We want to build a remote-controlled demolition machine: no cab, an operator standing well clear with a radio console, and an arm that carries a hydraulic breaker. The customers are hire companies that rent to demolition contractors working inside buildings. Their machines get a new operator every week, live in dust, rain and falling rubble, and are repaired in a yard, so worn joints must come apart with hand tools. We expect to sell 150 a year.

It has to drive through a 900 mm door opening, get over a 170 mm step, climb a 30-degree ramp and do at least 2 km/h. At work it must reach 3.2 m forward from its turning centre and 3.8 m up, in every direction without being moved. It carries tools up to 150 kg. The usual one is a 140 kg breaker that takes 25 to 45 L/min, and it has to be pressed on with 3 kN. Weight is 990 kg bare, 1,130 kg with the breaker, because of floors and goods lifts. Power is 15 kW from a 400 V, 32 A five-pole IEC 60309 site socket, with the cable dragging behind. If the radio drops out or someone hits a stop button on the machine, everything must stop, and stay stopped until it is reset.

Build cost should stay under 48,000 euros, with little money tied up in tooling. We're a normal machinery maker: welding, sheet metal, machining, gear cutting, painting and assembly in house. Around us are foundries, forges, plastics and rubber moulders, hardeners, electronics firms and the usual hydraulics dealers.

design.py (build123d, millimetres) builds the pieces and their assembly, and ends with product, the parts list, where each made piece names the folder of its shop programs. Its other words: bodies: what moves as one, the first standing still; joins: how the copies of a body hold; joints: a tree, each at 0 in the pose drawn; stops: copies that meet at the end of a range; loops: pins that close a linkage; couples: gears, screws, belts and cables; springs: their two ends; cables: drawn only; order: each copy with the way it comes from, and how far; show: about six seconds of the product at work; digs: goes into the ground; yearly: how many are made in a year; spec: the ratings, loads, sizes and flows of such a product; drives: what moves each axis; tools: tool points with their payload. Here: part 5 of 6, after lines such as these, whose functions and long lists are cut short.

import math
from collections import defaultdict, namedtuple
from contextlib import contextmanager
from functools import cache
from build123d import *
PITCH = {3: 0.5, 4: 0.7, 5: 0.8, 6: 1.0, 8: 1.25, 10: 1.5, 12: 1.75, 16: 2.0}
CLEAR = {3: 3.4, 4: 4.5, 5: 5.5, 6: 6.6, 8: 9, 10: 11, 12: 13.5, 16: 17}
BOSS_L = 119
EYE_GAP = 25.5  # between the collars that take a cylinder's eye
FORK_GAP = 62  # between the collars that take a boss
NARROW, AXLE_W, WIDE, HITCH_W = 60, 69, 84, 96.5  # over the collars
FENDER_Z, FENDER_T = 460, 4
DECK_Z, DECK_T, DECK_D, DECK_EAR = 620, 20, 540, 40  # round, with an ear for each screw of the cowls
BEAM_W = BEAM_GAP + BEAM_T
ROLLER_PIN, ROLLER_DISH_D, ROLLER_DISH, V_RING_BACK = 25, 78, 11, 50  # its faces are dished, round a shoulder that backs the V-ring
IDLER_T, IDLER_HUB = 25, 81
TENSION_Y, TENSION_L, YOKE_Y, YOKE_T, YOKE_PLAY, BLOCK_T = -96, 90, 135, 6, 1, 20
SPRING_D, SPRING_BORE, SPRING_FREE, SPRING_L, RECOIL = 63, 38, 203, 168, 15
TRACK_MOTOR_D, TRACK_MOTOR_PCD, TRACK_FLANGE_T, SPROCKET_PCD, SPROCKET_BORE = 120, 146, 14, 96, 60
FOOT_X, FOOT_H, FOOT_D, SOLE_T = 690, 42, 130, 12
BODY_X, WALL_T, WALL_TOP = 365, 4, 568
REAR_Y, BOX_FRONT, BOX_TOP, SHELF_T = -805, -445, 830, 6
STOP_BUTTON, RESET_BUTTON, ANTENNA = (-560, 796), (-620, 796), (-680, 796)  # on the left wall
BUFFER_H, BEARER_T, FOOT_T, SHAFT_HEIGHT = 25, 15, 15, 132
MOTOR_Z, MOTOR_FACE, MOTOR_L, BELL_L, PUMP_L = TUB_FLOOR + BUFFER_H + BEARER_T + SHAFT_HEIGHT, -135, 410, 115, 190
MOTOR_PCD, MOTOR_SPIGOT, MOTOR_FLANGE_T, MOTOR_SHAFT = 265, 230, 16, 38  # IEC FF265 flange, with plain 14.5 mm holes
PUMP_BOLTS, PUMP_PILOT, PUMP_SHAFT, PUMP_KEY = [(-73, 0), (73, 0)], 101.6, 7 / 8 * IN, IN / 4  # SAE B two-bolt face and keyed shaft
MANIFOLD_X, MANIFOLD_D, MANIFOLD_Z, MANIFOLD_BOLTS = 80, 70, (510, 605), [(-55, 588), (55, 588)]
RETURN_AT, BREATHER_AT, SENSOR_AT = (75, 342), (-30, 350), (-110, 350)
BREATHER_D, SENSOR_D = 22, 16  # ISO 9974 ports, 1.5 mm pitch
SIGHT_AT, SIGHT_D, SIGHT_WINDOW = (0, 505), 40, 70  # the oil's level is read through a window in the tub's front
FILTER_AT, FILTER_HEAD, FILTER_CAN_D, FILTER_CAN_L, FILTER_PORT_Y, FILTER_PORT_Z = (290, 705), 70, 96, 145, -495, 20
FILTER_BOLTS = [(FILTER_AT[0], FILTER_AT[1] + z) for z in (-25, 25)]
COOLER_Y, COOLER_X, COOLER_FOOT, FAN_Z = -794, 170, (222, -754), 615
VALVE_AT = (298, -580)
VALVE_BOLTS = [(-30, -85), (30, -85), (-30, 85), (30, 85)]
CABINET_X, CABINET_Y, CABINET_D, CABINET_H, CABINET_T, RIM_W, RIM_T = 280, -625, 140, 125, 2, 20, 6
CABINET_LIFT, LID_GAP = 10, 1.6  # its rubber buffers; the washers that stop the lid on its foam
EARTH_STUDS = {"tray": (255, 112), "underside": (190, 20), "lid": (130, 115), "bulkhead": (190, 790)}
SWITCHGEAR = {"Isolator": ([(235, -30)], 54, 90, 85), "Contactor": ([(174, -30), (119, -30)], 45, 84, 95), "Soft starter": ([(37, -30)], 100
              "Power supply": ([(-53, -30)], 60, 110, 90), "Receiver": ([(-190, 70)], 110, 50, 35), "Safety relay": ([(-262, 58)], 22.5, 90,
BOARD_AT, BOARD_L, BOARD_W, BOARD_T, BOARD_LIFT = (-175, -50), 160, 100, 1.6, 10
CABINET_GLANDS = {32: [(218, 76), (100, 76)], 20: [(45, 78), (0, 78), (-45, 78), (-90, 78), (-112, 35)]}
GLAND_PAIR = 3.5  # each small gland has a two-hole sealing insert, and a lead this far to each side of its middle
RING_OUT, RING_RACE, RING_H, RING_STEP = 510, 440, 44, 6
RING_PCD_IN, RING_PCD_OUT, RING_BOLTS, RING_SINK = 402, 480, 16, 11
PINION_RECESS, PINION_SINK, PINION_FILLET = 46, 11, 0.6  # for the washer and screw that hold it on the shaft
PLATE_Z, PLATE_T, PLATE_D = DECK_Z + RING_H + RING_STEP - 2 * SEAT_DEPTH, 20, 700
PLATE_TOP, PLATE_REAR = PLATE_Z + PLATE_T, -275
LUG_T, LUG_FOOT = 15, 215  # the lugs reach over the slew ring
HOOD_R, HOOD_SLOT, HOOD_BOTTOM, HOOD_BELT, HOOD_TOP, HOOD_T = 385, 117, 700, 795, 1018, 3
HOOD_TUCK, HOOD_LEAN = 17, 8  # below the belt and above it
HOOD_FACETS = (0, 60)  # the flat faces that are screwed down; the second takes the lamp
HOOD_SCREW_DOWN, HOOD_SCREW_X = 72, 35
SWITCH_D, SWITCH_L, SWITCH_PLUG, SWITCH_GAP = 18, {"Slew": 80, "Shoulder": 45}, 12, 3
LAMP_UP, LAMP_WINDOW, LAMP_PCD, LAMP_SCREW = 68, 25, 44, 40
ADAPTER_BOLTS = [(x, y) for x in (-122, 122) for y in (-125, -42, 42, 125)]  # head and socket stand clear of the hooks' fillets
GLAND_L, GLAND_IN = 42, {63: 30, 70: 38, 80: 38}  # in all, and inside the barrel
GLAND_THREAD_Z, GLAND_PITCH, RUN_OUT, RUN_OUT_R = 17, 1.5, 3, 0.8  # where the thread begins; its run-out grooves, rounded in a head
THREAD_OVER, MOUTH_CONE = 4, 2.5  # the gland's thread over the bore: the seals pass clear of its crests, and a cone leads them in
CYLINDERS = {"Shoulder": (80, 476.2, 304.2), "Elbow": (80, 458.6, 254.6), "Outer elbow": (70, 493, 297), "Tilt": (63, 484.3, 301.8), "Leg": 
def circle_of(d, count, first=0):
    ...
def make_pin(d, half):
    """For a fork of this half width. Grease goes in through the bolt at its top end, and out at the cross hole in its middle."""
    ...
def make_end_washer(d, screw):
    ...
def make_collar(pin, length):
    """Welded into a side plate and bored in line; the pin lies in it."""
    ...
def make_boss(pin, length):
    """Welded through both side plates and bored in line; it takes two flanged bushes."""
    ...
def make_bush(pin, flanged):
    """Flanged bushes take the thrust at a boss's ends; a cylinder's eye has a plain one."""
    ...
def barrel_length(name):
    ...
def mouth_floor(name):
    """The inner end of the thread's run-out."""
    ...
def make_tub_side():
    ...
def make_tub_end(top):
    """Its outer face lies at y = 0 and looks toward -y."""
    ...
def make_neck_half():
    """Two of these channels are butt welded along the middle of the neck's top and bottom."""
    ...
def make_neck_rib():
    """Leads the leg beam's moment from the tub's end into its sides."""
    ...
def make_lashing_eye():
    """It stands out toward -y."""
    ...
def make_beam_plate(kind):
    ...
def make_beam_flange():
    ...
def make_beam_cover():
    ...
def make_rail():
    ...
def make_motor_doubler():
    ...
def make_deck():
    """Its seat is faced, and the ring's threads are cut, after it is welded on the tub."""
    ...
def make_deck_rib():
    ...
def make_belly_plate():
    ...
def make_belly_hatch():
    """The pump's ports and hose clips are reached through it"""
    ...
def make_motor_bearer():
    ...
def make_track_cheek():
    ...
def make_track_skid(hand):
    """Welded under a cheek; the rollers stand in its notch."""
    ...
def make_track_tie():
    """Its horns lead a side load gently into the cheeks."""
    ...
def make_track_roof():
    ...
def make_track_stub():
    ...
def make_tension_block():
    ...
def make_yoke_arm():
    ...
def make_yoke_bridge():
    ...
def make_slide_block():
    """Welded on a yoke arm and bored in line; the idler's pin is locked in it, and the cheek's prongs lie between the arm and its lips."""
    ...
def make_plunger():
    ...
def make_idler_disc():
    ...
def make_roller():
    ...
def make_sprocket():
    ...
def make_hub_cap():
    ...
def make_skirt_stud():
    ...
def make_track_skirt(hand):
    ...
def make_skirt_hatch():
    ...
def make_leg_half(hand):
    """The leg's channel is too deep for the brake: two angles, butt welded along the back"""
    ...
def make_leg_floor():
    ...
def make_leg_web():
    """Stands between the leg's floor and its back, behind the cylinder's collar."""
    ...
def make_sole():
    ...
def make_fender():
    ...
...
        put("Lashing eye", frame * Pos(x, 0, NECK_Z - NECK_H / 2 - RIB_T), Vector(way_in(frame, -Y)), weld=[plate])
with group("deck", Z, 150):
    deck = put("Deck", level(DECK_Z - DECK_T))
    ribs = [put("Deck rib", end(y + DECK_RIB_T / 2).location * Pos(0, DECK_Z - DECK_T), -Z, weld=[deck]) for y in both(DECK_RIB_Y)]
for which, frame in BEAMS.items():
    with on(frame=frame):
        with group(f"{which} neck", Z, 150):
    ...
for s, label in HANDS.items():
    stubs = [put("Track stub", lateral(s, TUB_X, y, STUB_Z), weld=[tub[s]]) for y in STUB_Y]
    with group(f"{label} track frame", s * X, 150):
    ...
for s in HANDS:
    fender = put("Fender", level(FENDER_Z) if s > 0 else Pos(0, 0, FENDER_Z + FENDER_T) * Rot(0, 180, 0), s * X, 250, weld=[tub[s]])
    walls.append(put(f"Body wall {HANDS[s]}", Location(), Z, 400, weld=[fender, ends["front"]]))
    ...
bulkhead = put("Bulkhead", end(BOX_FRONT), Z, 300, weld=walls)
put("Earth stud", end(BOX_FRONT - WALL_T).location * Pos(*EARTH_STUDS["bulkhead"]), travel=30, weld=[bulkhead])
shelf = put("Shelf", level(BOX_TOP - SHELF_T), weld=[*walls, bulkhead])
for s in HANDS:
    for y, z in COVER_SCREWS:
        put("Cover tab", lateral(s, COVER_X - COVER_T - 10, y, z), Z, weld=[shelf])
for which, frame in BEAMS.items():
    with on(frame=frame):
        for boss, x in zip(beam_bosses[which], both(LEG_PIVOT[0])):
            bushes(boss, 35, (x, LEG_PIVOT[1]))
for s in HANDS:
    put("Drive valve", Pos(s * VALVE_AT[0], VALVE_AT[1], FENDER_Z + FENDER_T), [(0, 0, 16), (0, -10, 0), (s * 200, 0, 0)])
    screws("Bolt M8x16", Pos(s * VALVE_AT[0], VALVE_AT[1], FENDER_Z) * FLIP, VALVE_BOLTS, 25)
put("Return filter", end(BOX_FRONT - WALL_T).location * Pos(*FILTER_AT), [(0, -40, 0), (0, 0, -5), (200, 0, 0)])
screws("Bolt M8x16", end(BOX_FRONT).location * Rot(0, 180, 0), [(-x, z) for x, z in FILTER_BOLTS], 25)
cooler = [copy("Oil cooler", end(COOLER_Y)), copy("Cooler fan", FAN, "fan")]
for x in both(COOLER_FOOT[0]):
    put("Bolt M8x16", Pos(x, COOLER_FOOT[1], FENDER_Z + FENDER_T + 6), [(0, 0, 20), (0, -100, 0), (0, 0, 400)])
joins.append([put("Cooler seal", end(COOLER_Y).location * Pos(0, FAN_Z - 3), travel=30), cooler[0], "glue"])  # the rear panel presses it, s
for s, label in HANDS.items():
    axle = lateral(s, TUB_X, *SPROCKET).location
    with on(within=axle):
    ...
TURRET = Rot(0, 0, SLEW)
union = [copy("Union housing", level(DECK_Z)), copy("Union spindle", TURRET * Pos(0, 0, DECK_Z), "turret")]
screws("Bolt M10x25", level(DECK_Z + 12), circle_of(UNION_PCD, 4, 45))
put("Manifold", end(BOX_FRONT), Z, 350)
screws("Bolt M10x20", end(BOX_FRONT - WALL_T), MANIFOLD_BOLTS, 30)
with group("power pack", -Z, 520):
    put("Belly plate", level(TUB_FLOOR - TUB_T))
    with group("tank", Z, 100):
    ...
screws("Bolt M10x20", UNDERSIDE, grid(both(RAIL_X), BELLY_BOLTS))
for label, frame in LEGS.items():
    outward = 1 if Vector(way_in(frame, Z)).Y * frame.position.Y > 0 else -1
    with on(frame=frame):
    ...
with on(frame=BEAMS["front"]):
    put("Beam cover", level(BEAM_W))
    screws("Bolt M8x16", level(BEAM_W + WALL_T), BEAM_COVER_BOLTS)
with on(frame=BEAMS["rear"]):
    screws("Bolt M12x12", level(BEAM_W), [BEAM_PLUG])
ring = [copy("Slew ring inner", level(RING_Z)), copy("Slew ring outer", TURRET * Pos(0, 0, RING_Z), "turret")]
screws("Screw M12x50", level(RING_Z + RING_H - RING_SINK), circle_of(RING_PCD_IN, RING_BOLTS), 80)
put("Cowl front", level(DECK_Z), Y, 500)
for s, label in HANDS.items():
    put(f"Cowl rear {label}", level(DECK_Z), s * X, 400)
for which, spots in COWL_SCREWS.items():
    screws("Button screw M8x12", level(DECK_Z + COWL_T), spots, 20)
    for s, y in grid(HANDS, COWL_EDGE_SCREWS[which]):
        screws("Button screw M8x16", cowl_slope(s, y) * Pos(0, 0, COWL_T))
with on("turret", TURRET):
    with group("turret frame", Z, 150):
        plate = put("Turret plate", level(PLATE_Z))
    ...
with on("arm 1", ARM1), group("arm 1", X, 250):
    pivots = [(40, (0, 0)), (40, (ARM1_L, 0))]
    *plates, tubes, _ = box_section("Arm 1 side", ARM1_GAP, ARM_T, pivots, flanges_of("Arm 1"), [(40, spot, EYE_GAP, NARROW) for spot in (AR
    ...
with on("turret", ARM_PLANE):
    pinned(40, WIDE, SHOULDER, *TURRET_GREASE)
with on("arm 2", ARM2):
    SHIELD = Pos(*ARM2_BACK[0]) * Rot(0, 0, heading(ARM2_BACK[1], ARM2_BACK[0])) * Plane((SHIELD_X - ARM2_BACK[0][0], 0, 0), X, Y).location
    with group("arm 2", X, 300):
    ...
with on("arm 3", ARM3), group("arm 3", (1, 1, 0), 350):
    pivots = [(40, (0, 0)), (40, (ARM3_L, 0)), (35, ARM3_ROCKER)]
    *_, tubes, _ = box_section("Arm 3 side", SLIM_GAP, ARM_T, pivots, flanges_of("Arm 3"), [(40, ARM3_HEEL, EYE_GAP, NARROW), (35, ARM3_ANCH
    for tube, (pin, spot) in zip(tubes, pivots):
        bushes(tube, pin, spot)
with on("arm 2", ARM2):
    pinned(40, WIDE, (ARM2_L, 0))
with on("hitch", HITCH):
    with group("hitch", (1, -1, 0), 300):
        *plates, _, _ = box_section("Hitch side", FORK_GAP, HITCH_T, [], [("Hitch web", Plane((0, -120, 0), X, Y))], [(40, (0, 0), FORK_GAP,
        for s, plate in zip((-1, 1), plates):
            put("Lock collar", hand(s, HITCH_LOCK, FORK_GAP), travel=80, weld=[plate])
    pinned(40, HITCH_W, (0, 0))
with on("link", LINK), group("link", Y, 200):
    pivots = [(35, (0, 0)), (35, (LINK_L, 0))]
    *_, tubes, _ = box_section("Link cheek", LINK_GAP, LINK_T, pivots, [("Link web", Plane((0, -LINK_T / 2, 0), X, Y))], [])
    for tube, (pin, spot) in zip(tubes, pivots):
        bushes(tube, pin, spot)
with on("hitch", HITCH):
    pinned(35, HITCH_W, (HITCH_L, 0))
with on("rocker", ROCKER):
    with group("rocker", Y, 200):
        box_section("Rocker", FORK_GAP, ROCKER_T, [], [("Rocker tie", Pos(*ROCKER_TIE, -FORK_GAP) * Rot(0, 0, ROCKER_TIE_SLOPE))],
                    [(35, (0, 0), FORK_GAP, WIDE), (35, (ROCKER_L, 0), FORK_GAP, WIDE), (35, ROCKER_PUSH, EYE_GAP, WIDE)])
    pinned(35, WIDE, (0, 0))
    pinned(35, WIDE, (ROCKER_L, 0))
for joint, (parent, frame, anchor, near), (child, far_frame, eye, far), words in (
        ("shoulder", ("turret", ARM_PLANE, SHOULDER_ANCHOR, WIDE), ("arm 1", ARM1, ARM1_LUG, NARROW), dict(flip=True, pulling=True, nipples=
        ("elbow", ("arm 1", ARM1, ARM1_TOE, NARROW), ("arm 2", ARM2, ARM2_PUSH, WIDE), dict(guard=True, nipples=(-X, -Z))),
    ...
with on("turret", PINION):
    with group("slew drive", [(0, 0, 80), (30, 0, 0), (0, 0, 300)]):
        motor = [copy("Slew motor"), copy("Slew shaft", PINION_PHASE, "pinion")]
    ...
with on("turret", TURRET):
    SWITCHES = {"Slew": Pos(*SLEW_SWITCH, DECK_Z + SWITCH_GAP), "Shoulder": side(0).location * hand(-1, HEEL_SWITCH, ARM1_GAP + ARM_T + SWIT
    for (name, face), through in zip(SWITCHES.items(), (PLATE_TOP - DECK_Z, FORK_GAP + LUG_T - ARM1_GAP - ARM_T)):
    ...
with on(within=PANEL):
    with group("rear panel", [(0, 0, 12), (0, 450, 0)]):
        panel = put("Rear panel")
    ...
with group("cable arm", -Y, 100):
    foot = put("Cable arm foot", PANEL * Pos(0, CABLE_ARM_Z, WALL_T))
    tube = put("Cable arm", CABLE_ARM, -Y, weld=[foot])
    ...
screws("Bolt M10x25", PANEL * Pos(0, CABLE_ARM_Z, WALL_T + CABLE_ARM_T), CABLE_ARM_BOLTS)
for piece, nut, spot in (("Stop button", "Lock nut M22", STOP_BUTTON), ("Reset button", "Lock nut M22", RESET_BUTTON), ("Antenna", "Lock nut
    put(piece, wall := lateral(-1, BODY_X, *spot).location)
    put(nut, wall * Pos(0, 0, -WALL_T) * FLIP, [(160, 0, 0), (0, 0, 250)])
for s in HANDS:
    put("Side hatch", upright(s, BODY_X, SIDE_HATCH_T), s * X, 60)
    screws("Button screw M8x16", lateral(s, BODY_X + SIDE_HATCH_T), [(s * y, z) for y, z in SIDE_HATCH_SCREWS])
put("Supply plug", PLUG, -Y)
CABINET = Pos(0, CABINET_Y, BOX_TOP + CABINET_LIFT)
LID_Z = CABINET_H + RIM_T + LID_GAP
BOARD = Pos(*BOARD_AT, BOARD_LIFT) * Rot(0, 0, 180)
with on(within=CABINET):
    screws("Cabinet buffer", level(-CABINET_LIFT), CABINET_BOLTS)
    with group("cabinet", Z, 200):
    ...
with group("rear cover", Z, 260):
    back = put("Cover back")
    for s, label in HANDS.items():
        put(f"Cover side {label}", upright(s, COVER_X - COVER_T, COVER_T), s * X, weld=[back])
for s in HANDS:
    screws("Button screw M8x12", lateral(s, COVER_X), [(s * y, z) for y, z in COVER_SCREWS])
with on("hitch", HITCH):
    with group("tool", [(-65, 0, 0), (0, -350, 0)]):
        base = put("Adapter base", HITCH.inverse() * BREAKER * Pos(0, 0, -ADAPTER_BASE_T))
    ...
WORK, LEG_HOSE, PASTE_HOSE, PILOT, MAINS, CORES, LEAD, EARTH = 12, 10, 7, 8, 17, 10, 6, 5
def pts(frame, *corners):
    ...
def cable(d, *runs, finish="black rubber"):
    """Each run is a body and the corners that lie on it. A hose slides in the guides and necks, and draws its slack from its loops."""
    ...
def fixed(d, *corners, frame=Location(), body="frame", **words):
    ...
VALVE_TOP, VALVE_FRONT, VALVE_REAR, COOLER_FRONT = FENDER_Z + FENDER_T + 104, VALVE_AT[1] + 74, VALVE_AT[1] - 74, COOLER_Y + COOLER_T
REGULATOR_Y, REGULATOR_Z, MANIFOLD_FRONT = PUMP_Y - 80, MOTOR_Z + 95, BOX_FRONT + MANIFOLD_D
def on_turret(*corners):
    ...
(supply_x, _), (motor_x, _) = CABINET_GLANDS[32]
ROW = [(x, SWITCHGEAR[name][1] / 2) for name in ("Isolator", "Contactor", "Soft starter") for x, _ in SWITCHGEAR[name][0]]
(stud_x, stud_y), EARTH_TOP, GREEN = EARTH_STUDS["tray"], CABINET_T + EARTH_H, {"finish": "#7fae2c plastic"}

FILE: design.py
fixed(EARTH, (supply_x + 6, 82, 22), (supply_x + 20, 70, 95), (stud_x + 14, stud_y - 6, 95), (stud_x + 3, stud_y - 2, EARTH_TOP - 2), frame=CABINET, **GREEN)  # longer than the phases, so that it parts last
fixed(EARTH, (motor_x + 6, 82, 26), (150, stud_y - 8, 26), (220, stud_y, 24), (stud_x - 3, stud_y, EARTH_TOP - 2), frame=CABINET, **GREEN)
fixed(EARTH, (stud_x, stud_y, EARTH_TOP), (stud_x, stud_y, 70), (EARTH_STUDS["lid"][0], stud_y, 50), (*EARTH_STUDS["lid"], 75), (*EARTH_STUDS["lid"], LID_Z - EARTH_H), frame=CABINET, **GREEN)
bond_x, bond_z = EARTH_STUDS["bulkhead"]
fixed(EARTH, *pts(CABINET, (*EARTH_STUDS["underside"], -EARTH_H), (*EARTH_STUDS["underside"], -70)), (bond_x, -520, bond_z - 20), (bond_x, -495, bond_z), (bond_x, BOX_FRONT - WALL_T - EARTH_H, bond_z), **GREEN)


def socket(x, y, top):
    """Up from a socket of the control board."""
    return pts(CABINET * BOARD, (x, y, BOARD_T + 9), (x, y, top - BOARD_LIFT))


def out_of_cabinet(k, hole, top):
    x, y = CABINET_GLANDS[20][k]
    return pts(CABINET, (x + hole * GLAND_PAIR, y, top), (x + hole * GLAND_PAIR, y, -60))


# 24 V, CAN and aerial
FAN_HUB = COOLER_FRONT + SHROUD_T + 34
[(RELAY_X, _)], RELAY_W, *_ = SWITCHGEAR["Safety relay"]


def from_relay(y, z):
    return pts(CABINET, (RELAY_X + RELAY_W / 2, y, z), (RELAY_X + 45, y, z))


fixed(LEAD, *socket(62, 40, 80), *pts(CABINET, (-120, -45, 80), (-83, -45, 80)))  # board from the power supply
fixed(LEAD, *socket(-60, 40, 60), *pts(CABINET, (-185, 70, 60), (-185, 70, CABINET_T + 35)))  # receiver
fixed(LEAD, *socket(12, -40, 116), *pts(CABINET, (-100, -60, 118), (119, -30, 121), (119, -30, CABINET_T + 95)))  # second contactor's coil
fixed(LEAD, *socket(28, -40, 100), *pts(CABINET, (-170, 10, 100), (-100, 5, 98), (-13, -10, 98)))  # soft starter
fixed(LEAD, *socket(-62, -40, 52), *out_of_cabinet(3, 1, 52), (-100, -500, 700), (-VALVE_AT[0], -480, 700), (-VALVE_AT[0], VALVE_FRONT - 10, 640), (-VALVE_AT[0], VALVE_FRONT - 10, VALVE_TOP - 12))  # CAN
fixed(LEAD, (-VALVE_AT[0], VALVE_REAR + 10, VALVE_TOP - 12), (-VALVE_AT[0], VALVE_REAR + 10, 600), (-VALVE_AT[0], -705, 650), (-VALVE_AT[0], -705, 785), (VALVE_AT[0], -705, 785),
      (VALVE_AT[0], -705, 650), (VALVE_AT[0], VALVE_REAR + 10, 600), (VALVE_AT[0], VALVE_REAR + 10, VALVE_TOP - 12))
fixed(LEAD, *from_relay(50, 85), *pts(CABINET, (-120, -15, 85), (-83, -15, 85)))  # safety relay from the power supply
fixed(LEAD, *from_relay(50, 97), *pts(CABINET, (-150, 35, 118), (100, 20, 121), (174, -30, 121), (174, -30, CABINET_T + 95)))  # first contactor's coil, and the mirror contacts
fixed(LEAD, (ROW[1][0] - ROW[1][1], -20, 90), (ROW[2][0] + ROW[2][1], -20, 90), frame=CABINET)
fixed(LEAD, *from_relay(40, 74), *socket(-2, -40, 74)[::-1])  # the board's SAFE rail
fixed(LEAD, *from_relay(60, 74), *pts(CABINET, (RELAY_X + 45, 60, CABINET_T + 35)))  # the receiver's stop and start relays
fixed(LEAD, *from_relay(76, 85), *out_of_cabinet(3, -1, 85), (-150, STOP_BUTTON[0], 745), (-260, *STOP_BUTTON), (42 - BODY_X, *STOP_BUTTON))
fixed(LEAD, *from_relay(63, 85), *out_of_cabinet(4, 1, 85), (-170, RESET_BUTTON[0], 735), (-270, *RESET_BUTTON), (42 - BODY_X, *RESET_BUTTON))
fixed(LEAD, *from_relay(76, 97), *pts(CABINET, (-100, 100, 97), (0, 100, 97)), *out_of_cabinet(0, 1, 97), (70, -522, 700), (200, -520, 625), (VALVE_AT[0], VALVE_FRONT - 10, 625), (VALVE_AT[0], VALVE_FRONT - 10, VALVE_TOP - 12))  # the valves' 24 V
fixed(LEAD, (VALVE_AT[0] + 14, VALVE_FRONT - 10, VALVE_TOP - 12), (VALVE_AT[0] + 14, VALVE_FRONT - 10, 610), (VALVE_AT[0], -465, 630), (90, -465, 600), (70, -470, 500), (14, -380, 497), (14, -150, 484), (14, -20, 474), (14, -20, DECK_Z - UNION_DROP))
fixed(LEAD, *pts(CABINET, (-48, -35, CABINET_T + 90), (-48, -35, 121), (-42, 10, 110)), *out_of_cabinet(2, 1, 80), (-15, -545, FAN_Z + 20), (-15, FAN_HUB, FAN_Z + 20))
fixed(LEAD, *pts(CABINET, (-160, 70, CABINET_T + 35), (-160, 70, 62)), *out_of_cabinet(4, -1, 62), (-200, ANTENNA[0], 745), (-300, *ANTENNA), (12 - BODY_X, *ANTENNA))
fixed(LEAD, *socket(44, -40, 92), *out_of_cabinet(2, -1, 92), (-30, -545, FAN_Z), (-30, FAN_HUB, FAN_Z))
fixed(LEAD, *socket(60, -40, 104), *out_of_cabinet(1, 1, 104), (0, -500, 497), (0, -280, 495), (0, 0, 474), (0, 0, DECK_Z - UNION_DROP))
fixed(LEAD, *socket(-35, -40, 72), *out_of_cabinet(0, -1, 72), (-90, -490, 600), (-100, -460, 550), (-100, -330, 590), (-235, -290, 578), (-235, SENSOR_AT[1], 578), (SENSOR_AT[0] - 14, SENSOR_AT[1], 578))
fixed(LEAD, *socket(-42, -40, 86), *out_of_cabinet(1, -1, 86), (25, -470, 768), (FILTER_AT[0], -470, 778), (FILTER_AT[0], -470, FILTER_AT[1] + 45))  # the filter's switch
fixed(LEAD, (SENSOR_AT[0], SENSOR_AT[1] - 14, 585), (SENSOR_AT[0], 183, 585), (SENSOR_AT[0], 183, 510), (0, 135, 485), (0, 135, MOTOR_Z + 110))
fixed(LEAD, (25, 115, REGULATOR_Z), (60, 115, REGULATOR_Z), (75, -80, 475), (40, -200, 485), (40, -240, MOTOR_Z + 148), (40, MOTOR_FACE - 150, MOTOR_Z + 148))
cable(LEAD, on_turret((0, 0, DECK_Z + SPINDLE_TOP), (0, 0, 795), (0, -165, 805), (-210, -185, 823), (-210, -118, 823), (-210, -118, PLATE_TOP + 102)))
(slew_x, slew_y, slew_z), (heel_x, heel_y, heel_z) = [spot_in(face, 0, 0, SWITCH_L[name] + SWITCH_PLUG) for name, face in SWITCHES.items()]
fixed(LEAD, (slew_x, slew_y, slew_z), (slew_x, slew_y, 825), (-178, slew_y + 12, 825), (-178, slew_y + 12, PLATE_TOP + 102), frame=TURRET, body="turret")
fixed(LEAD, (heel_x, heel_y, heel_z), (heel_x - 25, heel_y, heel_z), (heel_x - 25, heel_y, 835), (-190, 116, 835), (-190, 116, PLATE_TOP + 102), frame=TURRET, body="turret")
for s in HANDS:
    lamp = hood_facet(90 - s * (90 - HOOD_FACETS[1]), HOOD_LEAN).location * Pos(0, LAMP_UP, -HOOD_T)
    fixed(LEAD, *pts(TURRET, (s * 15, 15, DECK_Z + SPINDLE_TOP), (s * 15, 15, 805), (s * 15, -135, 805), (s * 86, -135, 800), (s * 86, 100, 765), (s * 135, 225, 750)), *pts(TURRET * lamp, (0, 0, -85), (0, 0, -48)), body="turret")


# ---------------------------------------------------------------- the product

S355, S700, S235, DC01, ALLOY, BRONZE, C45 = "structural steel S355", "structural steel S700MC", "mild steel S235", "steel DC01", "alloy steel 42CrMo4", "phosphor bronze", "steel C45"
GEAR_STEEL, WEAR_STEEL, IRON, ALUMINIUM, ABS, FR4, PTFE, ACETAL = "case-hardening steel 16MnCr5", "wear steel 450 HB", "ductile iron", "aluminium 6061-T6", "ABS", "FR4", "PTFE", "acetal (POM)"
YELLOW, DARK, BLACK, GREY, ZINC = "#f0a818 paint", "#3a3f44 paint", "#1b1c1e paint", "#83888b paint", "zinc steel"
TRACK_DRIVE = "orbital track motor 315 cm3 with spring brake and counterbalance valve"
SLEW_RING = "four-point slewing ring 440, internal teeth m4 z90, sealed"
SLEW_DRIVE = "orbital slew motor 315 cm3, SAE B, with 700 N m spring brake, counterbalance and cross-port relief valves, and a splined shaft on taper rollers for 25 kN at 50 mm"
UNION = "rotary union, 4 passages 250 bar, with 6-way slip ring 24 V"
E_MOTOR = "induction motor 400 V 15 kW 1450 rpm, IEC 132 B35 with short shaft 38 x 50, with thermistor"
PUMP = "load-sensing axial piston pump 38 cm3, SAE B, 180 bar, with power limiter and pressure sensor"
COOLER = "oil cooler 340 x 300 x 60 with guard and brushless fan motor 24 V 120 W"
MAIN_SWITCH = "motor protection switch 400 V 32 A with short-circuit and overload trips and rotary handle"
HAMMER = "hydraulic breaker, 140 kg class: percussion cylinder 25-45 L/min and 50 mm chisel"


def made(folder, material, finish, **words):
    return {"folder": folder, "material": material, "finish": finish, **words}


def bought(name, finish=None, grams=None, **words):
    return {"bought": name, **({"finish": finish} if finish else {}), **({"grams": grams} if grams else {}), **words}


def thread(d, a, b, male=False, pitch=None):
    return {"male": male, "d": d, "pitch": pitch or PITCH[d], "from": list(a), "to": list(b)}


def taps(d, spots, z0, z1):
    return [thread(d, (*s, z0), (*s, z1)) for s in spots]


def fine(d, z0, z1, male=False):
    return [thread(d, (0, 0, z0), (0, 0, z1), male, 1.5)]


def barrel_thread(name):
    return fine(CYLINDERS[name][0] + THREAD_OVER, barrel_length(name), mouth_floor(name) + 1)


def gland_thread(bore):
    return fine(bore + THREAD_OVER, GLAND_THREAD_Z, GLAND_IN[bore] - RUN_OUT, True)


pieces = {
    "Tub side": made("tub_side", S355, DARK),
    "Tub rear": made("tub_rear", S355, DARK),
    "Tub front": made("tub_front", S355, DARK),
    "Rail": made("rail", S355, DARK),
    "Neck rib": made("neck_rib", S355, DARK),
    "Lashing eye": made("lashing_eye", S355, DARK),
    "Motor doubler": made("motor_doubler", S355, DARK),
    "Deck": made("deck", S355, DARK),
    "Deck rib": made("deck_rib", S355, DARK),
    "Neck half": made("neck_half", S700, DARK),
    "Beam inner plate": made("beam_inner_plate", S355, DARK),
    "Beam rear plate": made("beam_rear_plate", S355, DARK),
    "Beam front plate": made("beam_front_plate", S355, DARK),
    "Beam flange": made("beam_flange", S355, DARK),
    "Beam cover": made("beam_cover", S355, DARK),
    "Belly plate": made("belly_plate", S355, DARK),
    "Belly hatch": made("belly_hatch", S355, DARK),
    "Motor bearer": made("motor_bearer", S355, BLACK),
    "Track stub": made("track_stub", S355, DARK),
    "Track cheek": made("track_cheek", S355, DARK),
    "Track roof": made("track_roof", S355, DARK),
    "Track tie": made("track_tie", S355, DARK),
    "Track skid right": made("track_skid_right", S355, DARK),
    "Track skid left": made("track_skid_left", S355, DARK),
    "Tension block": made("tension_block", S355, DARK, threads=taps(16, [(0, 0)], 0, BLOCK_T)),
    "Skirt stud": made("skirt_stud", S355, DARK),
    "Skirt hatch": made("skirt_hatch", S355, DARK),
    "Yoke arm": made("yoke_arm", S355, BLACK),
    "Yoke bridge": made("yoke_bridge", S355, BLACK),
    "Slide block": made("slide_block", S355, BLACK),
    "Plunger": made("plunger", C45, ZINC),

    "Idler disc": made("idler_disc", S355, BLACK),
    "Idler hub": made("idler_hub", S355, BLACK),
    "Track roller": made("track_roller", C45, BLACK),
    "Sprocket": made("sprocket", "wear steel 450 HB", BLACK),
    "Hub cap": made("hub_cap", ALUMINIUM, BLACK),
    "Track skirt right": made("track_skirt_right", S355, DARK),
    "Leg half right": made("leg_half_right", S700, YELLOW),
    "Body wall right": made("body_wall_right", S355, DARK),
    "Hood right": made("hood_right", ABS, "#f0a818 plastic", inside="black plastic"),
    "Track skirt left": made("track_skirt_left", S355, DARK),
    "Leg half left": made("leg_half_left", S700, YELLOW),
    "Body wall left": made("body_wall_left", S355, DARK),
    "Hood left": made("hood_left", ABS, "#f0a818 plastic", inside="black plastic"),
    "Leg floor": made("leg_floor", S700, YELLOW),
    "Leg web": made("leg_web", S700, YELLOW),
    "Sole": made("sole", S355, YELLOW),
    "Fender": made("fender", S355, DARK),
    "Side hatch": made("side_hatch", S355, DARK),
    "Bulkhead": made("bulkhead", S355, DARK),
    "Shelf": made("shelf", S355, DARK),
    "Cover tab": made("cover_tab", S355, DARK),
    "Rear panel": made("rear_panel", S355, DARK),
    "Cable arm backing": made("cable_arm_backing", S355, DARK),
    "Grille": made("grille", DC01, GREY),
    "Grille frame": made("grille_frame", S355, DARK),
    "Cable arm foot": made("cable_arm_foot", S355, BLACK),
    "Cable arm": made("cable_arm", S235, BLACK),
    "Cable eye": made("cable_eye", S355, BLACK),
    "Clamp saddle": made("clamp_saddle", S355, BLACK),
    "Cowl front": made("cowl_front", DC01, DARK),
    "Cowl rear right": made("cowl_rear_right", DC01, DARK),
    "Cowl rear left": made("cowl_rear_left", DC01, DARK),
    "Cowl bracket": made("cowl_bracket", S355, DARK),
    "Cover back": made("cover_back", DC01, YELLOW),
    "Cover side right": made("cover_side_right", DC01, YELLOW),
    "Cover side left": made("cover_side_left", DC01, YELLOW),
    "Tank floor": made("tank_floor", S355, BLACK),
    "Tank rear wall": made("tank_rear_wall", S355, BLACK),
    "Tank front wall": made("tank_front_wall", S355, BLACK),
    "Tank lid": made("tank_lid", S355, BLACK),
    "Suction stub": made("suction_stub", S355, BLACK),
    "Cabinet tray": made("cabinet_tray", DC01, GREY),
    "Cabinet end right": made("cabinet_end_right", DC01, GREY),
    "Cabinet end left": made("cabinet_end_left", DC01, GREY),
    "Cabinet rim": made("cabinet_rim", S355, GREY),
    "Cabinet lid": made("cabinet_lid", DC01, GREY),
    "Control board": made("control_board", FR4, "green plastic"),
    "Turret plate": made("turret_plate", S355, DARK, threads=[thread(SWITCH_D, (*SLEW_SWITCH, 0), (*SLEW_SWITCH, PLATE_T), pitch=1)]),
    "Turret lug": made("turret_lug", S355, DARK),
    "Turret switch lug": made("turret_switch_lug", S355, DARK, threads=[thread(SWITCH_D, (*HEEL_SWITCH, 0), (*HEEL_SWITCH, LUG_T), pitch=1)]),
    "Lug web": made("lug_web", S355, DARK),
    "Hood bracket": made("hood_bracket", S355, DARK),
    "Hood stay": made("hood_stay", S355, DARK),
    "Lamp bezel": made("lamp_bezel", DC01, GREY),
    "Pinion washer": made("pinion_washer", S355, ZINC),
    "Slew pinion": made("slew_pinion", GEAR_STEEL, "blackened steel"),
    "Arm 1 side": made("arm_1_side", S355, YELLOW),
    "Arm 1 back": made("arm_1_back", S355, YELLOW),
    "Arm 1 belly": made("arm_1_belly", S355, YELLOW),
    "Arm 2 side": made("arm_2_side", S355, YELLOW),
    "Arm 2 back": made("arm_2_back", S355, YELLOW),
    "Arm 2 belly": made("arm_2_belly", S355, YELLOW),
    "Push web": made("push_web", S355, YELLOW),
    "Anchor web": made("anchor_web", S355, YELLOW),
    "Arm 3 side": made("arm_3_side", S355, YELLOW),
    "Arm 3 back": made("arm_3_back", S355, YELLOW),
    "Arm 3 belly": made("arm_3_belly", S355, YELLOW),
    "Hose guide": made("hose_guide", S355, YELLOW),
    "Coupling bracket": made("coupling_bracket", S355, YELLOW),
    "Shield seat": made("shield_seat", S355, YELLOW),
    "Coupling shield": made("coupling_shield", S355, DARK),
    "Rocker": made("rocker", S355, YELLOW),
    "Rocker tie": made("rocker_tie", S355, YELLOW),
    "Link cheek": made("link_cheek", S355, YELLOW),
    "Link web": made("link_web", S355, YELLOW),
    "Hitch side": made("hitch_side", S355, DARK),
    "Hitch web": made("hitch_web", S355, DARK),
    "Adapter hook": made("adapter_hook", S355, DARK),
    "Adapter base": made("adapter_base", S355, DARK),
    "Cone seat": made("cone_seat", S355, DARK),
    "Lock collar": made("lock_collar", S355, DARK),
    "Lock cone": made("lock_cone", ALLOY, "blackened steel"),
    "Lock pin": made("lock_pin", ALLOY, "steel"),
    "Boss 35": made("boss_35", S355, YELLOW),
    "Collar 35x22": made("collar_35x22", S355, YELLOW),
    "Collar 35x34,5": made("collar_35x34_5", S355, YELLOW),
    "Collar 35x58,5": made("collar_35x58_5", S355, YELLOW),
    "Collar 35x26,5": made("collar_35x26_5", S355, DARK),
    "Pin 35x121": made("pin_35x121", ALLOY, "steel"),
    "Pin 35x169": made("pin_35x169", ALLOY, "steel"),
    "Pin 35x194": made("pin_35x194", ALLOY, "steel"),
    "Pin 35x105": made("pin_35x105", ALLOY, "steel"),
    "Pin 35x139": made("pin_35x139", ALLOY, "steel"),
    "Pin 25x139": made("pin_25x139", ALLOY, "steel"),
    "Flanged bush 25": made("flanged_bush_25", BRONZE, "bronze"),
    "Bush 35": made("bush_35", BRONZE, "bronze"),
    "Flanged bush 35": made("flanged_bush_35", BRONZE, "bronze"),
    "Eye 35": made("eye_35", S355, BLACK),
    "Boss 40": made("boss_40", S355, YELLOW),
    "Collar 40x22": made("collar_40x22", S355, YELLOW),
    "Collar 40x34,5": made("collar_40x34_5", S355, YELLOW),
    "Collar 40x58,5": made("collar_40x58_5", S355, YELLOW),
    "Pin 40x121": made("pin_40x121", ALLOY, "steel"),
    "Pin 40x169": made("pin_40x169", ALLOY, "steel"),
    "Pin 40x194": made("pin_40x194", ALLOY, "steel"),
    "Bush 40": made("bush_40", BRONZE, "bronze"),
    "Flanged bush 40": made("flanged_bush_40", BRONZE, "bronze"),
    "Eye 40": made("eye_40", S355, BLACK),
    "Dark boss 35": made("boss_35", S355, DARK),
    "Dark collar 25x19": made("collar_25x19", S355, DARK),
    "Dark collar 35x34,5": made("collar_35x34_5", S355, DARK),
    "Dark collar 40x22": made("collar_40x22", S355, DARK),
    "Dark collar 40x34,5": made("collar_40x34_5", S355, DARK),
    "Dark collar 40x58,5": made("collar_40x58_5", S355, DARK),
    "Pin washer": made("pin_washer", WEAR_STEEL, ZINC),
    "Roller washer": made("roller_washer", WEAR_STEEL, ZINC),
    "Shoulder barrel": made("shoulder_barrel", S355, BLACK, threads=barrel_thread("Shoulder")),
    "Shoulder rod": made("shoulder_rod", S355, "chrome"),
    "Elbow barrel": made("elbow_barrel", S355, BLACK, threads=barrel_thread("Elbow")),
    "Elbow rod": made("elbow_rod", S355, "chrome"),
    "Outer elbow barrel": made("outer_elbow_barrel", S355, BLACK, threads=barrel_thread("Outer elbow")),
    "Outer elbow rod": made("outer_elbow_rod", S355, "chrome"),
    "Tilt barrel": made("tilt_barrel", S355, BLACK, threads=barrel_thread("Tilt")),
    "Tilt rod": made("tilt_rod", S355, "chrome"),
    "Leg barrel": made("leg_barrel", S355, BLACK, threads=barrel_thread("Leg")),
    "Leg rod": made("leg_rod", S355, "chrome"),
    "Cap 63": made("cap_63", S355, BLACK),
    "Gland 63": made("gland_63", IRON, "blackened steel", threads=gland_thread(63)),
    "Piston 63": made("piston_63", IRON, "steel"),
    "Cap 70": made("cap_70", S355, BLACK),
    "Gland 70": made("gland_70", IRON, "blackened steel", threads=gland_thread(70)),
    "Piston 70": made("piston_70", IRON, "steel"),
    "Cap 80": made("cap_80", S355, BLACK),
    "Gland 80": made("gland_80", IRON, "blackened steel", threads=gland_thread(80)),
    "Piston 80": made("piston_80", IRON, "steel"),
    "Guard seat": made("guard_seat", S355, BLACK),
    "Rod guard": made("rod_guard", S355, DARK),
    "Guard strap": made("guard_strap", S355, DARK),
    "Guard pad": made("guard_pad", ACETAL, "black plastic"),
    "Rubber track": bought("rubber track belt 180 x 72 x 38, steel cords", "black rubber", 28000, material="rubber"),
    "Recoil spring": bought(f"die spring ISO 10243, extra heavy, 63 x 38, free length {SPRING_FREE}, 337 N/mm", "#e8c832 paint", 2200, material="spring steel", free_length=SPRING_FREE),
    "V-ring": bought("V-ring V-60A", "black rubber", 7, material="rubber NBR"),
    "Roller V-ring": bought("V-ring V-40A", "black rubber", 5, material="rubber NBR"),
    "Boss seal 35": bought("ORING 51x3", material="rubber NBR"),
    "Eye seal 35": bought("ORING 41x3", material="rubber NBR"),
    "Boss seal 40": bought("ORING 59x3", material="rubber NBR"),
    "Eye seal 40": bought("ORING 47x3", material="rubber NBR"),
    "Track motor": bought(TRACK_DRIVE, BLACK, 13000),
    "Track hub": bought(TRACK_DRIVE, BLACK, 4000, threads=taps(12, circle_of(SPROCKET_PCD, 6), TRACK_HUB, 65) + taps(10, [(0, 0)], TRACK_SPIGOT, TRACK_SPIGOT - 24)),
    "Foot pad": bought("rubber machine foot 130 x 42 with M12 stud", "black rubber", 900, threads=[thread(12, (0, 0, FOOT_H), (0, 0, FOOT_H + SOLE_T), True)]),
    "Slew ring inner": bought(SLEW_RING, "blackened steel", 17000, material=ALLOY),
    "Slew ring outer": bought(SLEW_RING, "blackened steel", 19000, material=ALLOY, threads=taps(12, circle_of(RING_PCD_OUT, RING_BOLTS), RING_H + RING_STEP, RING_H + RING_STEP - RING_HOLE_DEPTH)),
    "Slew motor": bought(SLEW_DRIVE, BLACK, 16000),
    "Slew shaft": bought(SLEW_DRIVE, "steel", 2500, material=ALLOY, threads=taps(8, [(0, 0)], SHAFT_TIP, SHAFT_TIP + 18)),
    "Union housing": bought(UNION, BLACK, 6500),
    "Union spindle": bought(UNION, "steel", 5000),
    "Drive valve": bought("proportional valve block, 3 load-sensing sections with relief and load-holding valves, 24 V CAN", "#4b5a66 paint", 8000, threads=taps(8, VALVE_BOLTS, 0, 16)),
    "Arm valve": bought("proportional valve block, 6 load-sensing sections with relief and load-holding valves, 24 V CAN, two switch inputs", "#4b5a66 paint", 19000),
    "Manifold": bought("distributor block 250 bar, 80 L/min, three outlets, with two load-sensing shuttle valves", "aluminium", 2900, threads=taps(10, MANIFOLD_BOLTS, 0, -20)),
    "Paste pump": bought("oil-driven chisel paste pump with cartridge", GREY, 2200),
    "Motor": bought(E_MOTOR, "#35506e paint", 58000),
    "Motor rotor": bought(E_MOTOR, "steel", 24000),
    "Jaw coupling": bought("keyed jaw coupling, size 28, steel hubs, 160 N m, bores 38 mm and 7/8 inch", "steel", 1600),
    "Bell housing": bought("bell housing FF265 to SAE B", "aluminium", 3200, threads=taps(12, PUMP_BOLTS, BELL_L, BELL_L - 20) + taps(12, circle_of(MOTOR_PCD, 4, 45), 0, 14)),
    "Pump": bought(PUMP, BLACK, 16000),
    "Pump shaft": bought(PUMP, "steel", 4000),
    "Motor buffer": bought("rubber buffer 50 x 25, M10 stud and socket", "black rubber", 120, threads=[thread(10, (0, 0, BUFFER_H), (0, 0, BUFFER_H + 18), True), thread(10, (0, 0, 0), (0, 0, 13))]),
    "Return filter": bought("in-line spin-on return filter 10 micron, 80 L/min, with blockage switch and ISO 7241 fill coupling", "aluminium", 1500, threads=taps(8, [(x - FILTER_AT[0], z - FILTER_AT[1]) for x, z in FILTER_BOLTS], 0, 16)),
    "Return pipe": bought("tank return elbow DN19 with diffuser pipe, two-bolt flange and seal", "aluminium", 450),
    "Sight glass": bought("oil sight glass M40 x 1.5 with NBR seal", "aluminium", 45, threads=fine(SIGHT_D, 0, -12, True)),
    "Breather": bought("tank breather filter M22 x 1.5", "black plastic", 90, threads=fine(BREATHER_D, 0, -12, True)),
    "Oil sensor": bought("oil level and temperature sensor M16 x 1.5, 24 V", "brass", 160, threads=fine(SENSOR_D, 0, -12, True)),
    "Oil cooler": bought(COOLER, BLACK, 8000),
    "Cooler fan": bought(COOLER, "black plastic", 600),
    "Isolator": bought(MAIN_SWITCH, "light grey plastic", 450),
    "Contactor": bought("contactor 400 V 38 A with mirror contact, coil 24 V", "light grey plastic", 520),
    "Soft starter": bought("soft starter 400 V 15 kW with phase-order correction", "light grey plastic", 1900),
    "Power supply": bought("power supply 400 V to 24 V 20 A, with fused input and three fused outputs", "light grey plastic", 1300),
    "Receiver": bought("radio receiver 2.4 GHz, 24 V, CAN, with two stop relays and a start relay", "light grey plastic", 400),
    "Safety relay": bought("two-channel safety relay 24 V, ISO 13849 category 4, monitored reset, four make contacts 8 A", "#e8c832 plastic", 200),
    "Cable gland M20": bought("cable gland M20 x 1.5, IP68, with a two-hole sealing insert 2 x 6 mm", "black plastic", 20, threads=fine(20, 0, -12, True)),
    "Cable gland M32": bought("cable gland M32 x 1.5, IP68", "black plastic", 32, threads=fine(32, 0, -12, True)),
    "Elbow gland": bought("elbow cable gland M32 x 1.5, 90 degrees, IP68", "black plastic", 60, threads=fine(32, 0, -12, True)),
    "Cable clamp": bought("half of a ribbed block clamp for 17 mm cable, aluminium", BLACK, 60, material=ALUMINIUM),
    "Lock nut M18": bought("lock nut M18 x 1", ZINC, 6, threads=[thread(SWITCH_D, (0, 0, 0), (0, 0, 4), False, 1)]),
    "Lock nut M20": bought("lock nut M20 x 1.5", ZINC, 12, threads=fine(20, 0, 6)),
    "Lock nut M22": bought("lock nut M22 x 1.5", ZINC, 12, threads=fine(22, 0, 6)),
    "Lock nut M32": bought("lock nut M32 x 1.5", ZINC, 12, threads=fine(32, 0, 6)),
    "Stop button": bought("latching emergency stop button 22 mm, 24 V, two break contacts", "red plastic", 70, threads=fine(22, 0, -14, True)),
    "Reset button": bought("push button 22 mm, 24 V, one make contact, IP67", "blue plastic", 40, threads=fine(22, 0, -14, True)),
    "Supply plug": bought("plug and coupler IEC 60309, 400 V 32 A, 3P+N+PE", "#b3202c plastic", 650),
    "Work lamp": bought("LED work lamp 24 V 20 W, IP67", "#d8dde0 plastic", 450, threads=taps(5, LAMP_SCREWS, 0, -10)),
    "Tool coupling": bought("flat-face bulkhead coupling ISO 16028, 1/2 inch", ZINC, 480, threads=fine(22, 0, -30, True)),
    "Breaker": bought(HAMMER, "#e8c832 paint", 104000, threads=taps(12, ADAPTER_BOLTS, 0, BREAKER_FLANGE_T)),
    "Breaker nose": bought(HAMMER, "#6d6864 paint", 15000),
    "Chisel": bought(HAMMER, "blackened steel", 8000),
    "Weld elbow": bought("weld elbow, 5 mm bore, with M12 x 1.5 nipple, 400 bar", BLACK, 35, material=S355, threads=[thread(12, (BURST_NUT - 2, 0, ELBOW_H), (ELBOW_L, 0, ELBOW_H), True, 1.5)]),
    "Drain nipple": bought("weld nipple ISO 8434-1, 15 L", BLACK, 60, material=S355),
    "Burst valve": bought("hose-burst valve M12 x 1.5, 350 bar, shuts at 35 L/min", ZINC, 25, threads=fine(12, BURST_NUT, ELBOW_L)),
    "Bore seal 63": bought("ORING 58x3", material="rubber NBR"),
    "Bore seal 70": bought("ORING 65x3", material="rubber NBR"),
    "Bore seal 80": bought("ORING 75x3", material="rubber NBR"),
    "Back-up ring 63": bought("spiral back-up ring 58 x 63 x 1.4, PTFE, 400 bar", "white plastic", 1.4, material=PTFE, flexible=True),
    "Back-up ring 70": bought("spiral back-up ring 65 x 70 x 1.4, PTFE, 400 bar", "white plastic", 1.6, material=PTFE, flexible=True),
    "Back-up ring 80": bought("spiral back-up ring 75 x 80 x 1.4, PTFE, 400 bar", "white plastic", 1.8, material=PTFE, flexible=True),
    "Piston seal 63": bought("double-acting polyurethane piston seal 63 x 52 x 4.2, 400 bar", "black rubber", 6, material="TPU"),
    "Piston guide 63": bought("guide tape 5.6 x 1.5, bronze-filled PTFE, cut from the roll for a 63 mm bore", "grey plastic", 4, material=PTFE, flexible=True),
    "Piston seal 70": bought("double-acting polyurethane piston seal 70 x 59 x 4.2, 400 bar", "black rubber", 6, material="TPU"),
    "Piston guide 70": bought("guide tape 5.6 x 1.5, bronze-filled PTFE, cut from the roll for a 70 mm bore", "grey plastic", 4, material=PTFE, flexible=True),
    "Piston seal 80": bought("double-acting polyurethane piston seal 80 x 69 x 4.2, 400 bar", "black rubber", 6, material="TPU"),
    "Piston guide 80": bought("guide tape 5.6 x 1.5, bronze-filled PTFE, cut from the roll for an 80 mm bore", "grey plastic", 4, material=PTFE, flexible=True),
    "Seat seal 35": bought("ORING 32x2", material="rubber NBR"),
    "Rod seal 35": bought("polyurethane U-cup rod seal 35 x 43 x 5.7, 400 bar", "black rubber", 4, material="TPU"),
    "Rod guide 35": bought("guide tape 9.7 x 1.5, bronze-filled PTFE, cut from the roll for a 35 mm rod", "grey plastic", 4, material=PTFE, flexible=True),
    "Wiper 35": bought("snap-in polyurethane rod wiper 35 x 43 x 4/7.5", "black rubber", 4, material="TPU"),
    "Seat seal 40": bought("ORING 37x2", material="rubber NBR"),
    "Rod seal 40": bought("polyurethane U-cup rod seal 40 x 48 x 5.7, 400 bar", "black rubber", 4, material="TPU"),
    "Rod guide 40": bought("guide tape 9.7 x 1.5, bronze-filled PTFE, cut from the roll for a 40 mm rod", "grey plastic", 4, material=PTFE, flexible=True),
    "Wiper 40": bought("snap-in polyurethane rod wiper 40 x 48 x 4/7.5", "black rubber", 4, material="TPU"),
    "Stand-off": bought("STANDOFF M3x10"),
    "Tension screw": bought("ISO4017 M16x90"),
    "Stop nut M4": bought("ISO10511 M4"),
    "Stop nut M5": bought("ISO7040 M5"),
    "Stop nut M6": bought("ISO7040 M6"),
    "Stop nut M10": bought("ISO7040 M10"),
    "Weld nut M8": bought("hexagon weld nut DIN 929 M8", DARK, 5, material=S235, threads=taps(8, [(0, 0)], 0, 6.5)),
    "Weld nut M10": bought("hexagon weld nut DIN 929 M10", DARK, 10, material=S235, threads=taps(10, [(0, 0)], 0, 8)),
    "Weld nut M40": bought("weld-on port nut M40 x 1.5", BLACK, 55, material=S235, threads=fine(SIGHT_D, 0, 8)),
    "Grease bolt": bought("hollow hexagon bolt M12x25 with flush grease nipple", ZINC, 34, threads=[thread(12, (0, 0, 0), (0, 0, -25), True)]),
    "Angled grease bolt": bought("hollow hexagon bolt M12x25 with angled grease nipple", ZINC, 40, threads=[thread(12, (0, 0, 0), (0, 0, -25), True)]),
    "Pin sleeve 25": bought("slit expander sleeve 25 x 20, taper 1:4", ZINC, 20, material=C45),
    "Pin sleeve 35": bought("slit expander sleeve 35 x 20, taper 1:4", ZINC, 28, material=C45),
    "Pin sleeve 40": bought("slit expander sleeve 40 x 20, taper 1:4", ZINC, 32, material=C45),
    "Drain plug": bought("magnetic drain plug M10 with copper ring", ZINC, 16, threads=[thread(10, (0, 0, 0), (0, 0, -14), True)]),
    "Suction hose": bought("corrugated oil suction hose DN40 with wire helix, bend radius 70", "black rubber", 350, material="rubber NBR"),
    "Hose clamp": bought("worm-drive hose clip 40-60 x 12", ZINC, 25),
    "Cooler seal": bought("self-adhesive foam tape 20 x 10", "black rubber", 30, material="foam"),
    "Cabinet seal": bought("self-adhesive closed-cell foam tape 8 x 2.4", "black rubber", 5, material="foam"),
    "Cabinet buffer": bought("rubber buffer 25 x 10, two M6 studs", "black rubber", 20, threads=[thread(6, (0, 0, 0), (0, 0, -10), True), thread(6, (0, 0, CABINET_LIFT), (0, 0, CABINET_LIFT + 10), True)]),
    "Earth stud": bought("weld-on earth stud M6 with nut", "steel", 9, material=S235),
    "Isolator handle": bought(MAIN_SWITCH, "red plastic", 50),
    "Antenna": bought("puck antenna 2.4 GHz, M20 stud, IP67", "black plastic", 60, threads=fine(20, 0, -12, True)),
    "Slew switch": bought("inductive switch M18 x 1 x 80, 24 V, make contact, flush, 5 mm, IP68", ZINC, 70, threads=[thread(SWITCH_D, (0, 0, 0), (0, 0, SWITCH_L["Slew"]), True, 1)]),
    "Shoulder switch": bought("inductive switch M18 x 1 x 45, 24 V, make contact, flush, 5 mm, IP68", ZINC, 35, threads=[thread(SWITCH_D, (0, 0, 0), (0, 0, SWITCH_L["Shoulder"]), True, 1)]),
    "Washer M6": bought("ISO7089 M6"),
    "Washer M8": bought("ISO7089 M8"),
    "Washer M10": bought("ISO7089 M10"),
    "Cable grommet": bought("rubber grommet 28 x 19 x 6", "black rubber", 6, material="rubber"),
    "Hose grommet": bought("rubber grommet 38 x 30 x 8", "black rubber", 9, material="rubber"),
    "Guide liner": bought("oval rubber grommet 72 x 38 x 8", "black rubber", 6, material="rubber"),
    "Tube plug": bought("ribbed rubber plug for a 24 mm bore", "black rubber", 8, material="rubber"),
    "Lock nut M16": bought("ISO4032 M16"),
    "Bolt M8x16": bought("ISO4017 M8x16"),
    "Bolt M10x16": bought("ISO4017 M10x16"),
    "Bolt M10x20": bought("ISO4017 M10x20"),
    "Bolt M10x25": bought("ISO4017 M10x25"),
    "Bolt M10x30": bought("ISO4017 M10x30"),
    "Bolt M12x12": bought("ISO4017 M12x12"),
    "Bolt M12x20": bought("ISO4017 M12x20"),
    "Bolt M12x25": bought("ISO4017 M12x25"),
    "Bolt M12x30": bought("ISO4017 M12x30"),
    "Bolt M12x35": bought("ISO4017 M12x35"),
    "Bolt M12x50": bought("ISO4017 M12x50"),
    "Button screw M5x12": bought("ISO7380 M5x12"),
    "Button screw M5x16": bought("ISO7380 M5x16"),
    "Button screw M5x20": bought("ISO7380 M5x20"),
    "Button screw M5x25": bought("ISO7380 M5x25"),
    "Button screw M6x10": bought("ISO7380 M6x10"),
    "Button screw M8x12": bought("ISO7380 M8x12"),
    "Button screw M8x16": bought("ISO7380 M8x16"),
    "Button screw M8x20": bought("ISO7380 M8x20"),
    "Button screw M10x20": bought("ISO7380 M10x20"),
    "Button screw M10x25": bought("ISO7380 M10x25"),
    "Pan screw M3x6": bought("ISO7045 M3x6"),
    "Screw M4x12": bought("ISO4762 M4x12"),
    "Screw M8x20": bought("ISO4762 M8x20"),
    "Screw M8x35": bought("ISO4762 M8x35"),
    "Screw M8x55": bought("ISO4762 M8x55"),
    "Screw M10x35": bought("ISO4762 M10x35"),
    "Screw M12x35": bought("ISO4762 M12x35"),
    "Screw M12x40": bought("ISO4762 M12x40"),
    "Screw M12x45": bought("ISO4762 M12x45"),
    "Screw M12x50": bought("ISO4762 M12x50"),
    "Screw M16x40": bought("ISO4762 M16x40"),
}

if __name__ == "__main__":
    assembly = Compound(children=[
        *[place * make_tub_side() for place in at["Tub side"]],  # Tub side
        *[place * make_tub_end(FENDER_Z) for place in at["Tub rear"]],  # Tub rear
        *[place * make_tub_end(WALL_TOP) for place in at["Tub front"]],  # Tub front
        *[place * make_rail() for place in at["Rail"]],  # Rail
        *[place * make_neck_rib() for place in at["Neck rib"]],  # Neck rib
        *[place * make_lashing_eye() for place in at["Lashing eye"]],  # Lashing eye
        *[place * make_motor_doubler() for place in at["Motor doubler"]],  # Motor doubler
        *[place * make_deck() for place in at["Deck"]],  # Deck
        *[place * make_deck_rib() for place in at["Deck rib"]],  # Deck rib
        *[place * make_neck_half() for place in at["Neck half"]],  # Neck half
        *[place * make_beam_plate("inner") for place in at["Beam inner plate"]],  # Beam inner plate
        *[place * make_beam_plate("rear") for place in at["Beam rear plate"]],  # Beam rear plate
        *[place * make_beam_plate("front") for place in at["Beam front plate"]],  # Beam front plate
        *[place * make_beam_flange() for place in at["Beam flange"]],  # Beam flange
        *[place * make_beam_cover() for place in at["Beam cover"]],  # Beam cover
        *[place * make_belly_plate() for place in at["Belly plate"]],  # Belly plate
        *[place * make_belly_hatch() for place in at["Belly hatch"]],  # Belly hatch
        *[place * make_motor_bearer() for place in at["Motor bearer"]],  # Motor bearer
        *[place * make_track_stub() for place in at["Track stub"]],  # Track stub
        *[place * make_track_cheek() for place in at["Track cheek"]],  # Track cheek
        *[place * make_track_roof() for place in at["Track roof"]],  # Track roof
        *[place * make_track_tie() for place in at["Track tie"]],  # Track tie
        *[place * make_track_skid("right") for place in at["Track skid right"]],  # Track skid right
        *[place * make_track_skid("left") for place in at["Track skid left"]],  # Track skid left
        *[place * make_tension_block() for place in at["Tension block"]],  # Tension block
        *[place * make_skirt_stud() for place in at["Skirt stud"]],  # Skirt stud
        *[place * make_skirt_hatch() for place in at["Skirt hatch"]],  # Skirt hatch
        *[place * make_yoke_arm() for place in at["Yoke arm"]],  # Yoke arm
        *[place * make_yoke_bridge() for place in at["Yoke bridge"]],  # Yoke bridge
        *[place * make_slide_block() for place in at["Slide block"]],  # Slide block
        *[place * make_plunger() for place in at["Plunger"]],  # Plunger
        *[place * make_idler_disc() for place in at["Idler disc"]],  # Idler disc
        *[place * make_boss(35, IDLER_HUB) for place in at["Idler hub"]],  # Idler hub
        *[place * make_roller() for place in at["Track roller"]],  # Track roller
        *[place * make_sprocket() for place in at["Sprocket"]],  # Sprocket
        *[place * make_hub_cap() for place in at["Hub cap"]],  # Hub cap
        *[place * make_track_skirt("right") for place in at["Track skirt right"]],  # Track skirt right
        *[place * make_leg_half("right") for place in at["Leg half right"]],  # Leg half right
        *[place * make_body_wall("right") for place in at["Body wall right"]],  # Body wall right
        *[place * make_hood("right") for place in at["Hood right"]],  # Hood right
        *[place * make_track_skirt("left") for place in at["Track skirt left"]],  # Track skirt left

        *[place * make_leg_half("left") for place in at["Leg half left"]],  # Leg half left
        *[place * make_body_wall("left") for place in at["Body wall left"]],  # Body wall left
        *[place * make_hood("left") for place in at["Hood left"]],  # Hood left
        *[place * make_leg_floor() for place in at["Leg floor"]],  # Leg floor
        *[place * make_leg_web() for place in at["Leg web"]],  # Leg web
        *[place * make_sole() for place in at["Sole"]],  # Sole
        *[place * make_fender() for place in at["Fender"]],  # Fender
        *[place * make_side_hatch() for place in at["Side hatch"]],  # Side hatch
        *[place * make_bulkhead() for place in at["Bulkhead"]],  # Bulkhead
        *[place * make_shelf() for place in at["Shelf"]],  # Shelf
        *[place * make_cover_tab() for place in at["Cover tab"]],  # Cover tab
        *[place * make_rear_panel() for place in at["Rear panel"]],  # Rear panel
        *[place * make_cable_arm_backing() for place in at["Cable arm backing"]],  # Cable arm backing
        *[place * make_grille() for place in at["Grille"]],  # Grille
        *[place * make_grille_frame() for place in at["Grille frame"]],  # Grille frame
        *[place * make_cable_arm_foot() for place in at["Cable arm foot"]],  # Cable arm foot
        *[place * make_cable_arm() for place in at["Cable arm"]],  # Cable arm
        *[place * make_cable_eye() for place in at["Cable eye"]],  # Cable eye
        *[place * make_clamp_saddle() for place in at["Clamp saddle"]],  # Clamp saddle
        *[place * make_cowl("front") for place in at["Cowl front"]],  # Cowl front
        *[place * make_cowl("rear", (1,)) for place in at["Cowl rear right"]],  # Cowl rear right
        *[place * make_cowl("rear", (-1,)) for place in at["Cowl rear left"]],  # Cowl rear left
        *[place * make_cowl_bracket() for place in at["Cowl bracket"]],  # Cowl bracket
        *[place * make_cover_back() for place in at["Cover back"]],  # Cover back
        *[place * make_cover_side("right") for place in at["Cover side right"]],  # Cover side right
        *[place * make_cover_side("left") for place in at["Cover side left"]],  # Cover side left
        *[place * make_tank_floor() for place in at["Tank floor"]],  # Tank floor
        *[place * make_tank_wall(True) for place in at["Tank rear wall"]],  # Tank rear wall
        *[place * make_tank_wall(False) for place in at["Tank front wall"]],  # Tank front wall
        *[place * make_tank_lid() for place in at["Tank lid"]],  # Tank lid
        *[place * make_suction_stub() for place in at["Suction stub"]],  # Suction stub
        *[place * make_cabinet_tray() for place in at["Cabinet tray"]],  # Cabinet tray
        *[place * make_cabinet_end("right") for place in at["Cabinet end right"]],  # Cabinet end right
        *[place * make_cabinet_end("left") for place in at["Cabinet end left"]],  # Cabinet end left
        *[place * make_cabinet_top(RIM_T, True, 6) for place in at["Cabinet rim"]],  # Cabinet rim
        *[place * make_cabinet_top(CABINET_T, False, CLEAR[6]) for place in at["Cabinet lid"]],  # Cabinet lid
        *[place * make_control_board() for place in at["Control board"]],  # Control board
        *[place * make_turret_plate() for place in at["Turret plate"]],  # Turret plate
        *[place * make_turret_lug() for place in at["Turret lug"]],  # Turret lug
        *[place * make_turret_lug(True) for place in at["Turret switch lug"]],  # Turret switch lug
        *[place * make_lug_web() for place in at["Lug web"]],  # Lug web
        *[place * make_hood_bracket(HOOD_SCREW_X, 0) for place in at["Hood bracket"]],  # Hood bracket
        *[place * make_hood_bracket(0, STAY_BACK) for place in at["Hood stay"]],  # Hood stay
        *[place * make_lamp_bezel() for place in at["Lamp bezel"]],  # Lamp bezel
        *[place * make_end_washer(PINION_RECESS - 2, 8) for place in at["Pinion washer"]],  # Pinion washer
        *[place * make_pinion() for place in at["Slew pinion"]],  # Slew pinion
        *[place * make_arm1_side() for place in at["Arm 1 side"]],  # Arm 1 side
        *[place * make_arm_flange("Arm 1 back") for place in at["Arm 1 back"]],  # Arm 1 back
        *[place * make_arm_flange("Arm 1 belly") for place in at["Arm 1 belly"]],  # Arm 1 belly
        *[place * make_arm2_side() for place in at["Arm 2 side"]],  # Arm 2 side
        *[place * make_arm_flange("Arm 2 back") for place in at["Arm 2 back"]],  # Arm 2 back
        *[place * make_arm_flange("Arm 2 belly") for place in at["Arm 2 belly"]],  # Arm 2 belly
        *[place * make_push_web() for place in at["Push web"]],  # Push web
        *[place * make_anchor_web() for place in at["Anchor web"]],  # Anchor web
        *[place * make_arm3_side() for place in at["Arm 3 side"]],  # Arm 3 side
        *[place * make_arm_flange("Arm 3 back") for place in at["Arm 3 back"]],  # Arm 3 back
        *[place * make_arm_flange("Arm 3 belly") for place in at["Arm 3 belly"]],  # Arm 3 belly
        *[place * make_hose_guide() for place in at["Hose guide"]],  # Hose guide
        *[place * make_coupling_bracket() for place in at["Coupling bracket"]],  # Coupling bracket
        *[place * make_shield_seat() for place in at["Shield seat"]],  # Shield seat
        *[place * make_coupling_shield() for place in at["Coupling shield"]],  # Coupling shield
        *[place * make_rocker() for place in at["Rocker"]],  # Rocker
        *[place * make_rocker_tie() for place in at["Rocker tie"]],  # Rocker tie
        *[place * make_link_cheek() for place in at["Link cheek"]],  # Link cheek
        *[place * make_link_web() for place in at["Link web"]],  # Link web
        *[place * make_hitch_side() for place in at["Hitch side"]],  # Hitch side
        *[place * make_hitch_web() for place in at["Hitch web"]],  # Hitch web
        *[place * make_adapter_hook() for place in at["Adapter hook"]],  # Adapter hook
        *[place * make_adapter_base() for place in at["Adapter base"]],  # Adapter base
        *[place * make_cone_seat() for place in at["Cone seat"]],  # Cone seat
        *[place * make_lock_collar() for place in at["Lock collar"]],  # Lock collar
        *[place * make_lock_cone() for place in at["Lock cone"]],  # Lock cone
        *[place * make_lock_pin() for place in at["Lock pin"]],  # Lock pin
        *[place * make_boss(35, BOSS_L) for place in at["Boss 35"]],  # Boss 35
        *[place * make_collar(35, WIDE - FORK_GAP) for place in at["Collar 35x22"]],  # Collar 35x22
        *[place * make_collar(35, NARROW - EYE_GAP) for place in at["Collar 35x34,5"]],  # Collar 35x34,5
        *[place * make_collar(35, WIDE - EYE_GAP) for place in at["Collar 35x58,5"]],  # Collar 35x58,5
        *[place * make_collar(35, BEAM_W - EYE_GAP) for place in at["Collar 35x26,5"]],  # Collar 35x26,5
        *[place * make_pin(35, NARROW) for place in at["Pin 35x121"]],  # Pin 35x121
        *[place * make_pin(35, WIDE) for place in at["Pin 35x169"]],  # Pin 35x169
        *[place * make_pin(35, HITCH_W) for place in at["Pin 35x194"]],  # Pin 35x194
        *[place * make_pin(35, BEAM_W) for place in at["Pin 35x105"]],  # Pin 35x105
        *[place * make_pin(35, AXLE_W) for place in at["Pin 35x139"]],  # Pin 35x139
        *[place * make_pin(ROLLER_PIN, AXLE_W) for place in at["Pin 25x139"]],  # Pin 25x139
        *[place * make_bush(ROLLER_PIN, True) for place in at["Flanged bush 25"]],  # Flanged bush 25
        *[place * make_bush(35, False) for place in at["Bush 35"]],  # Bush 35
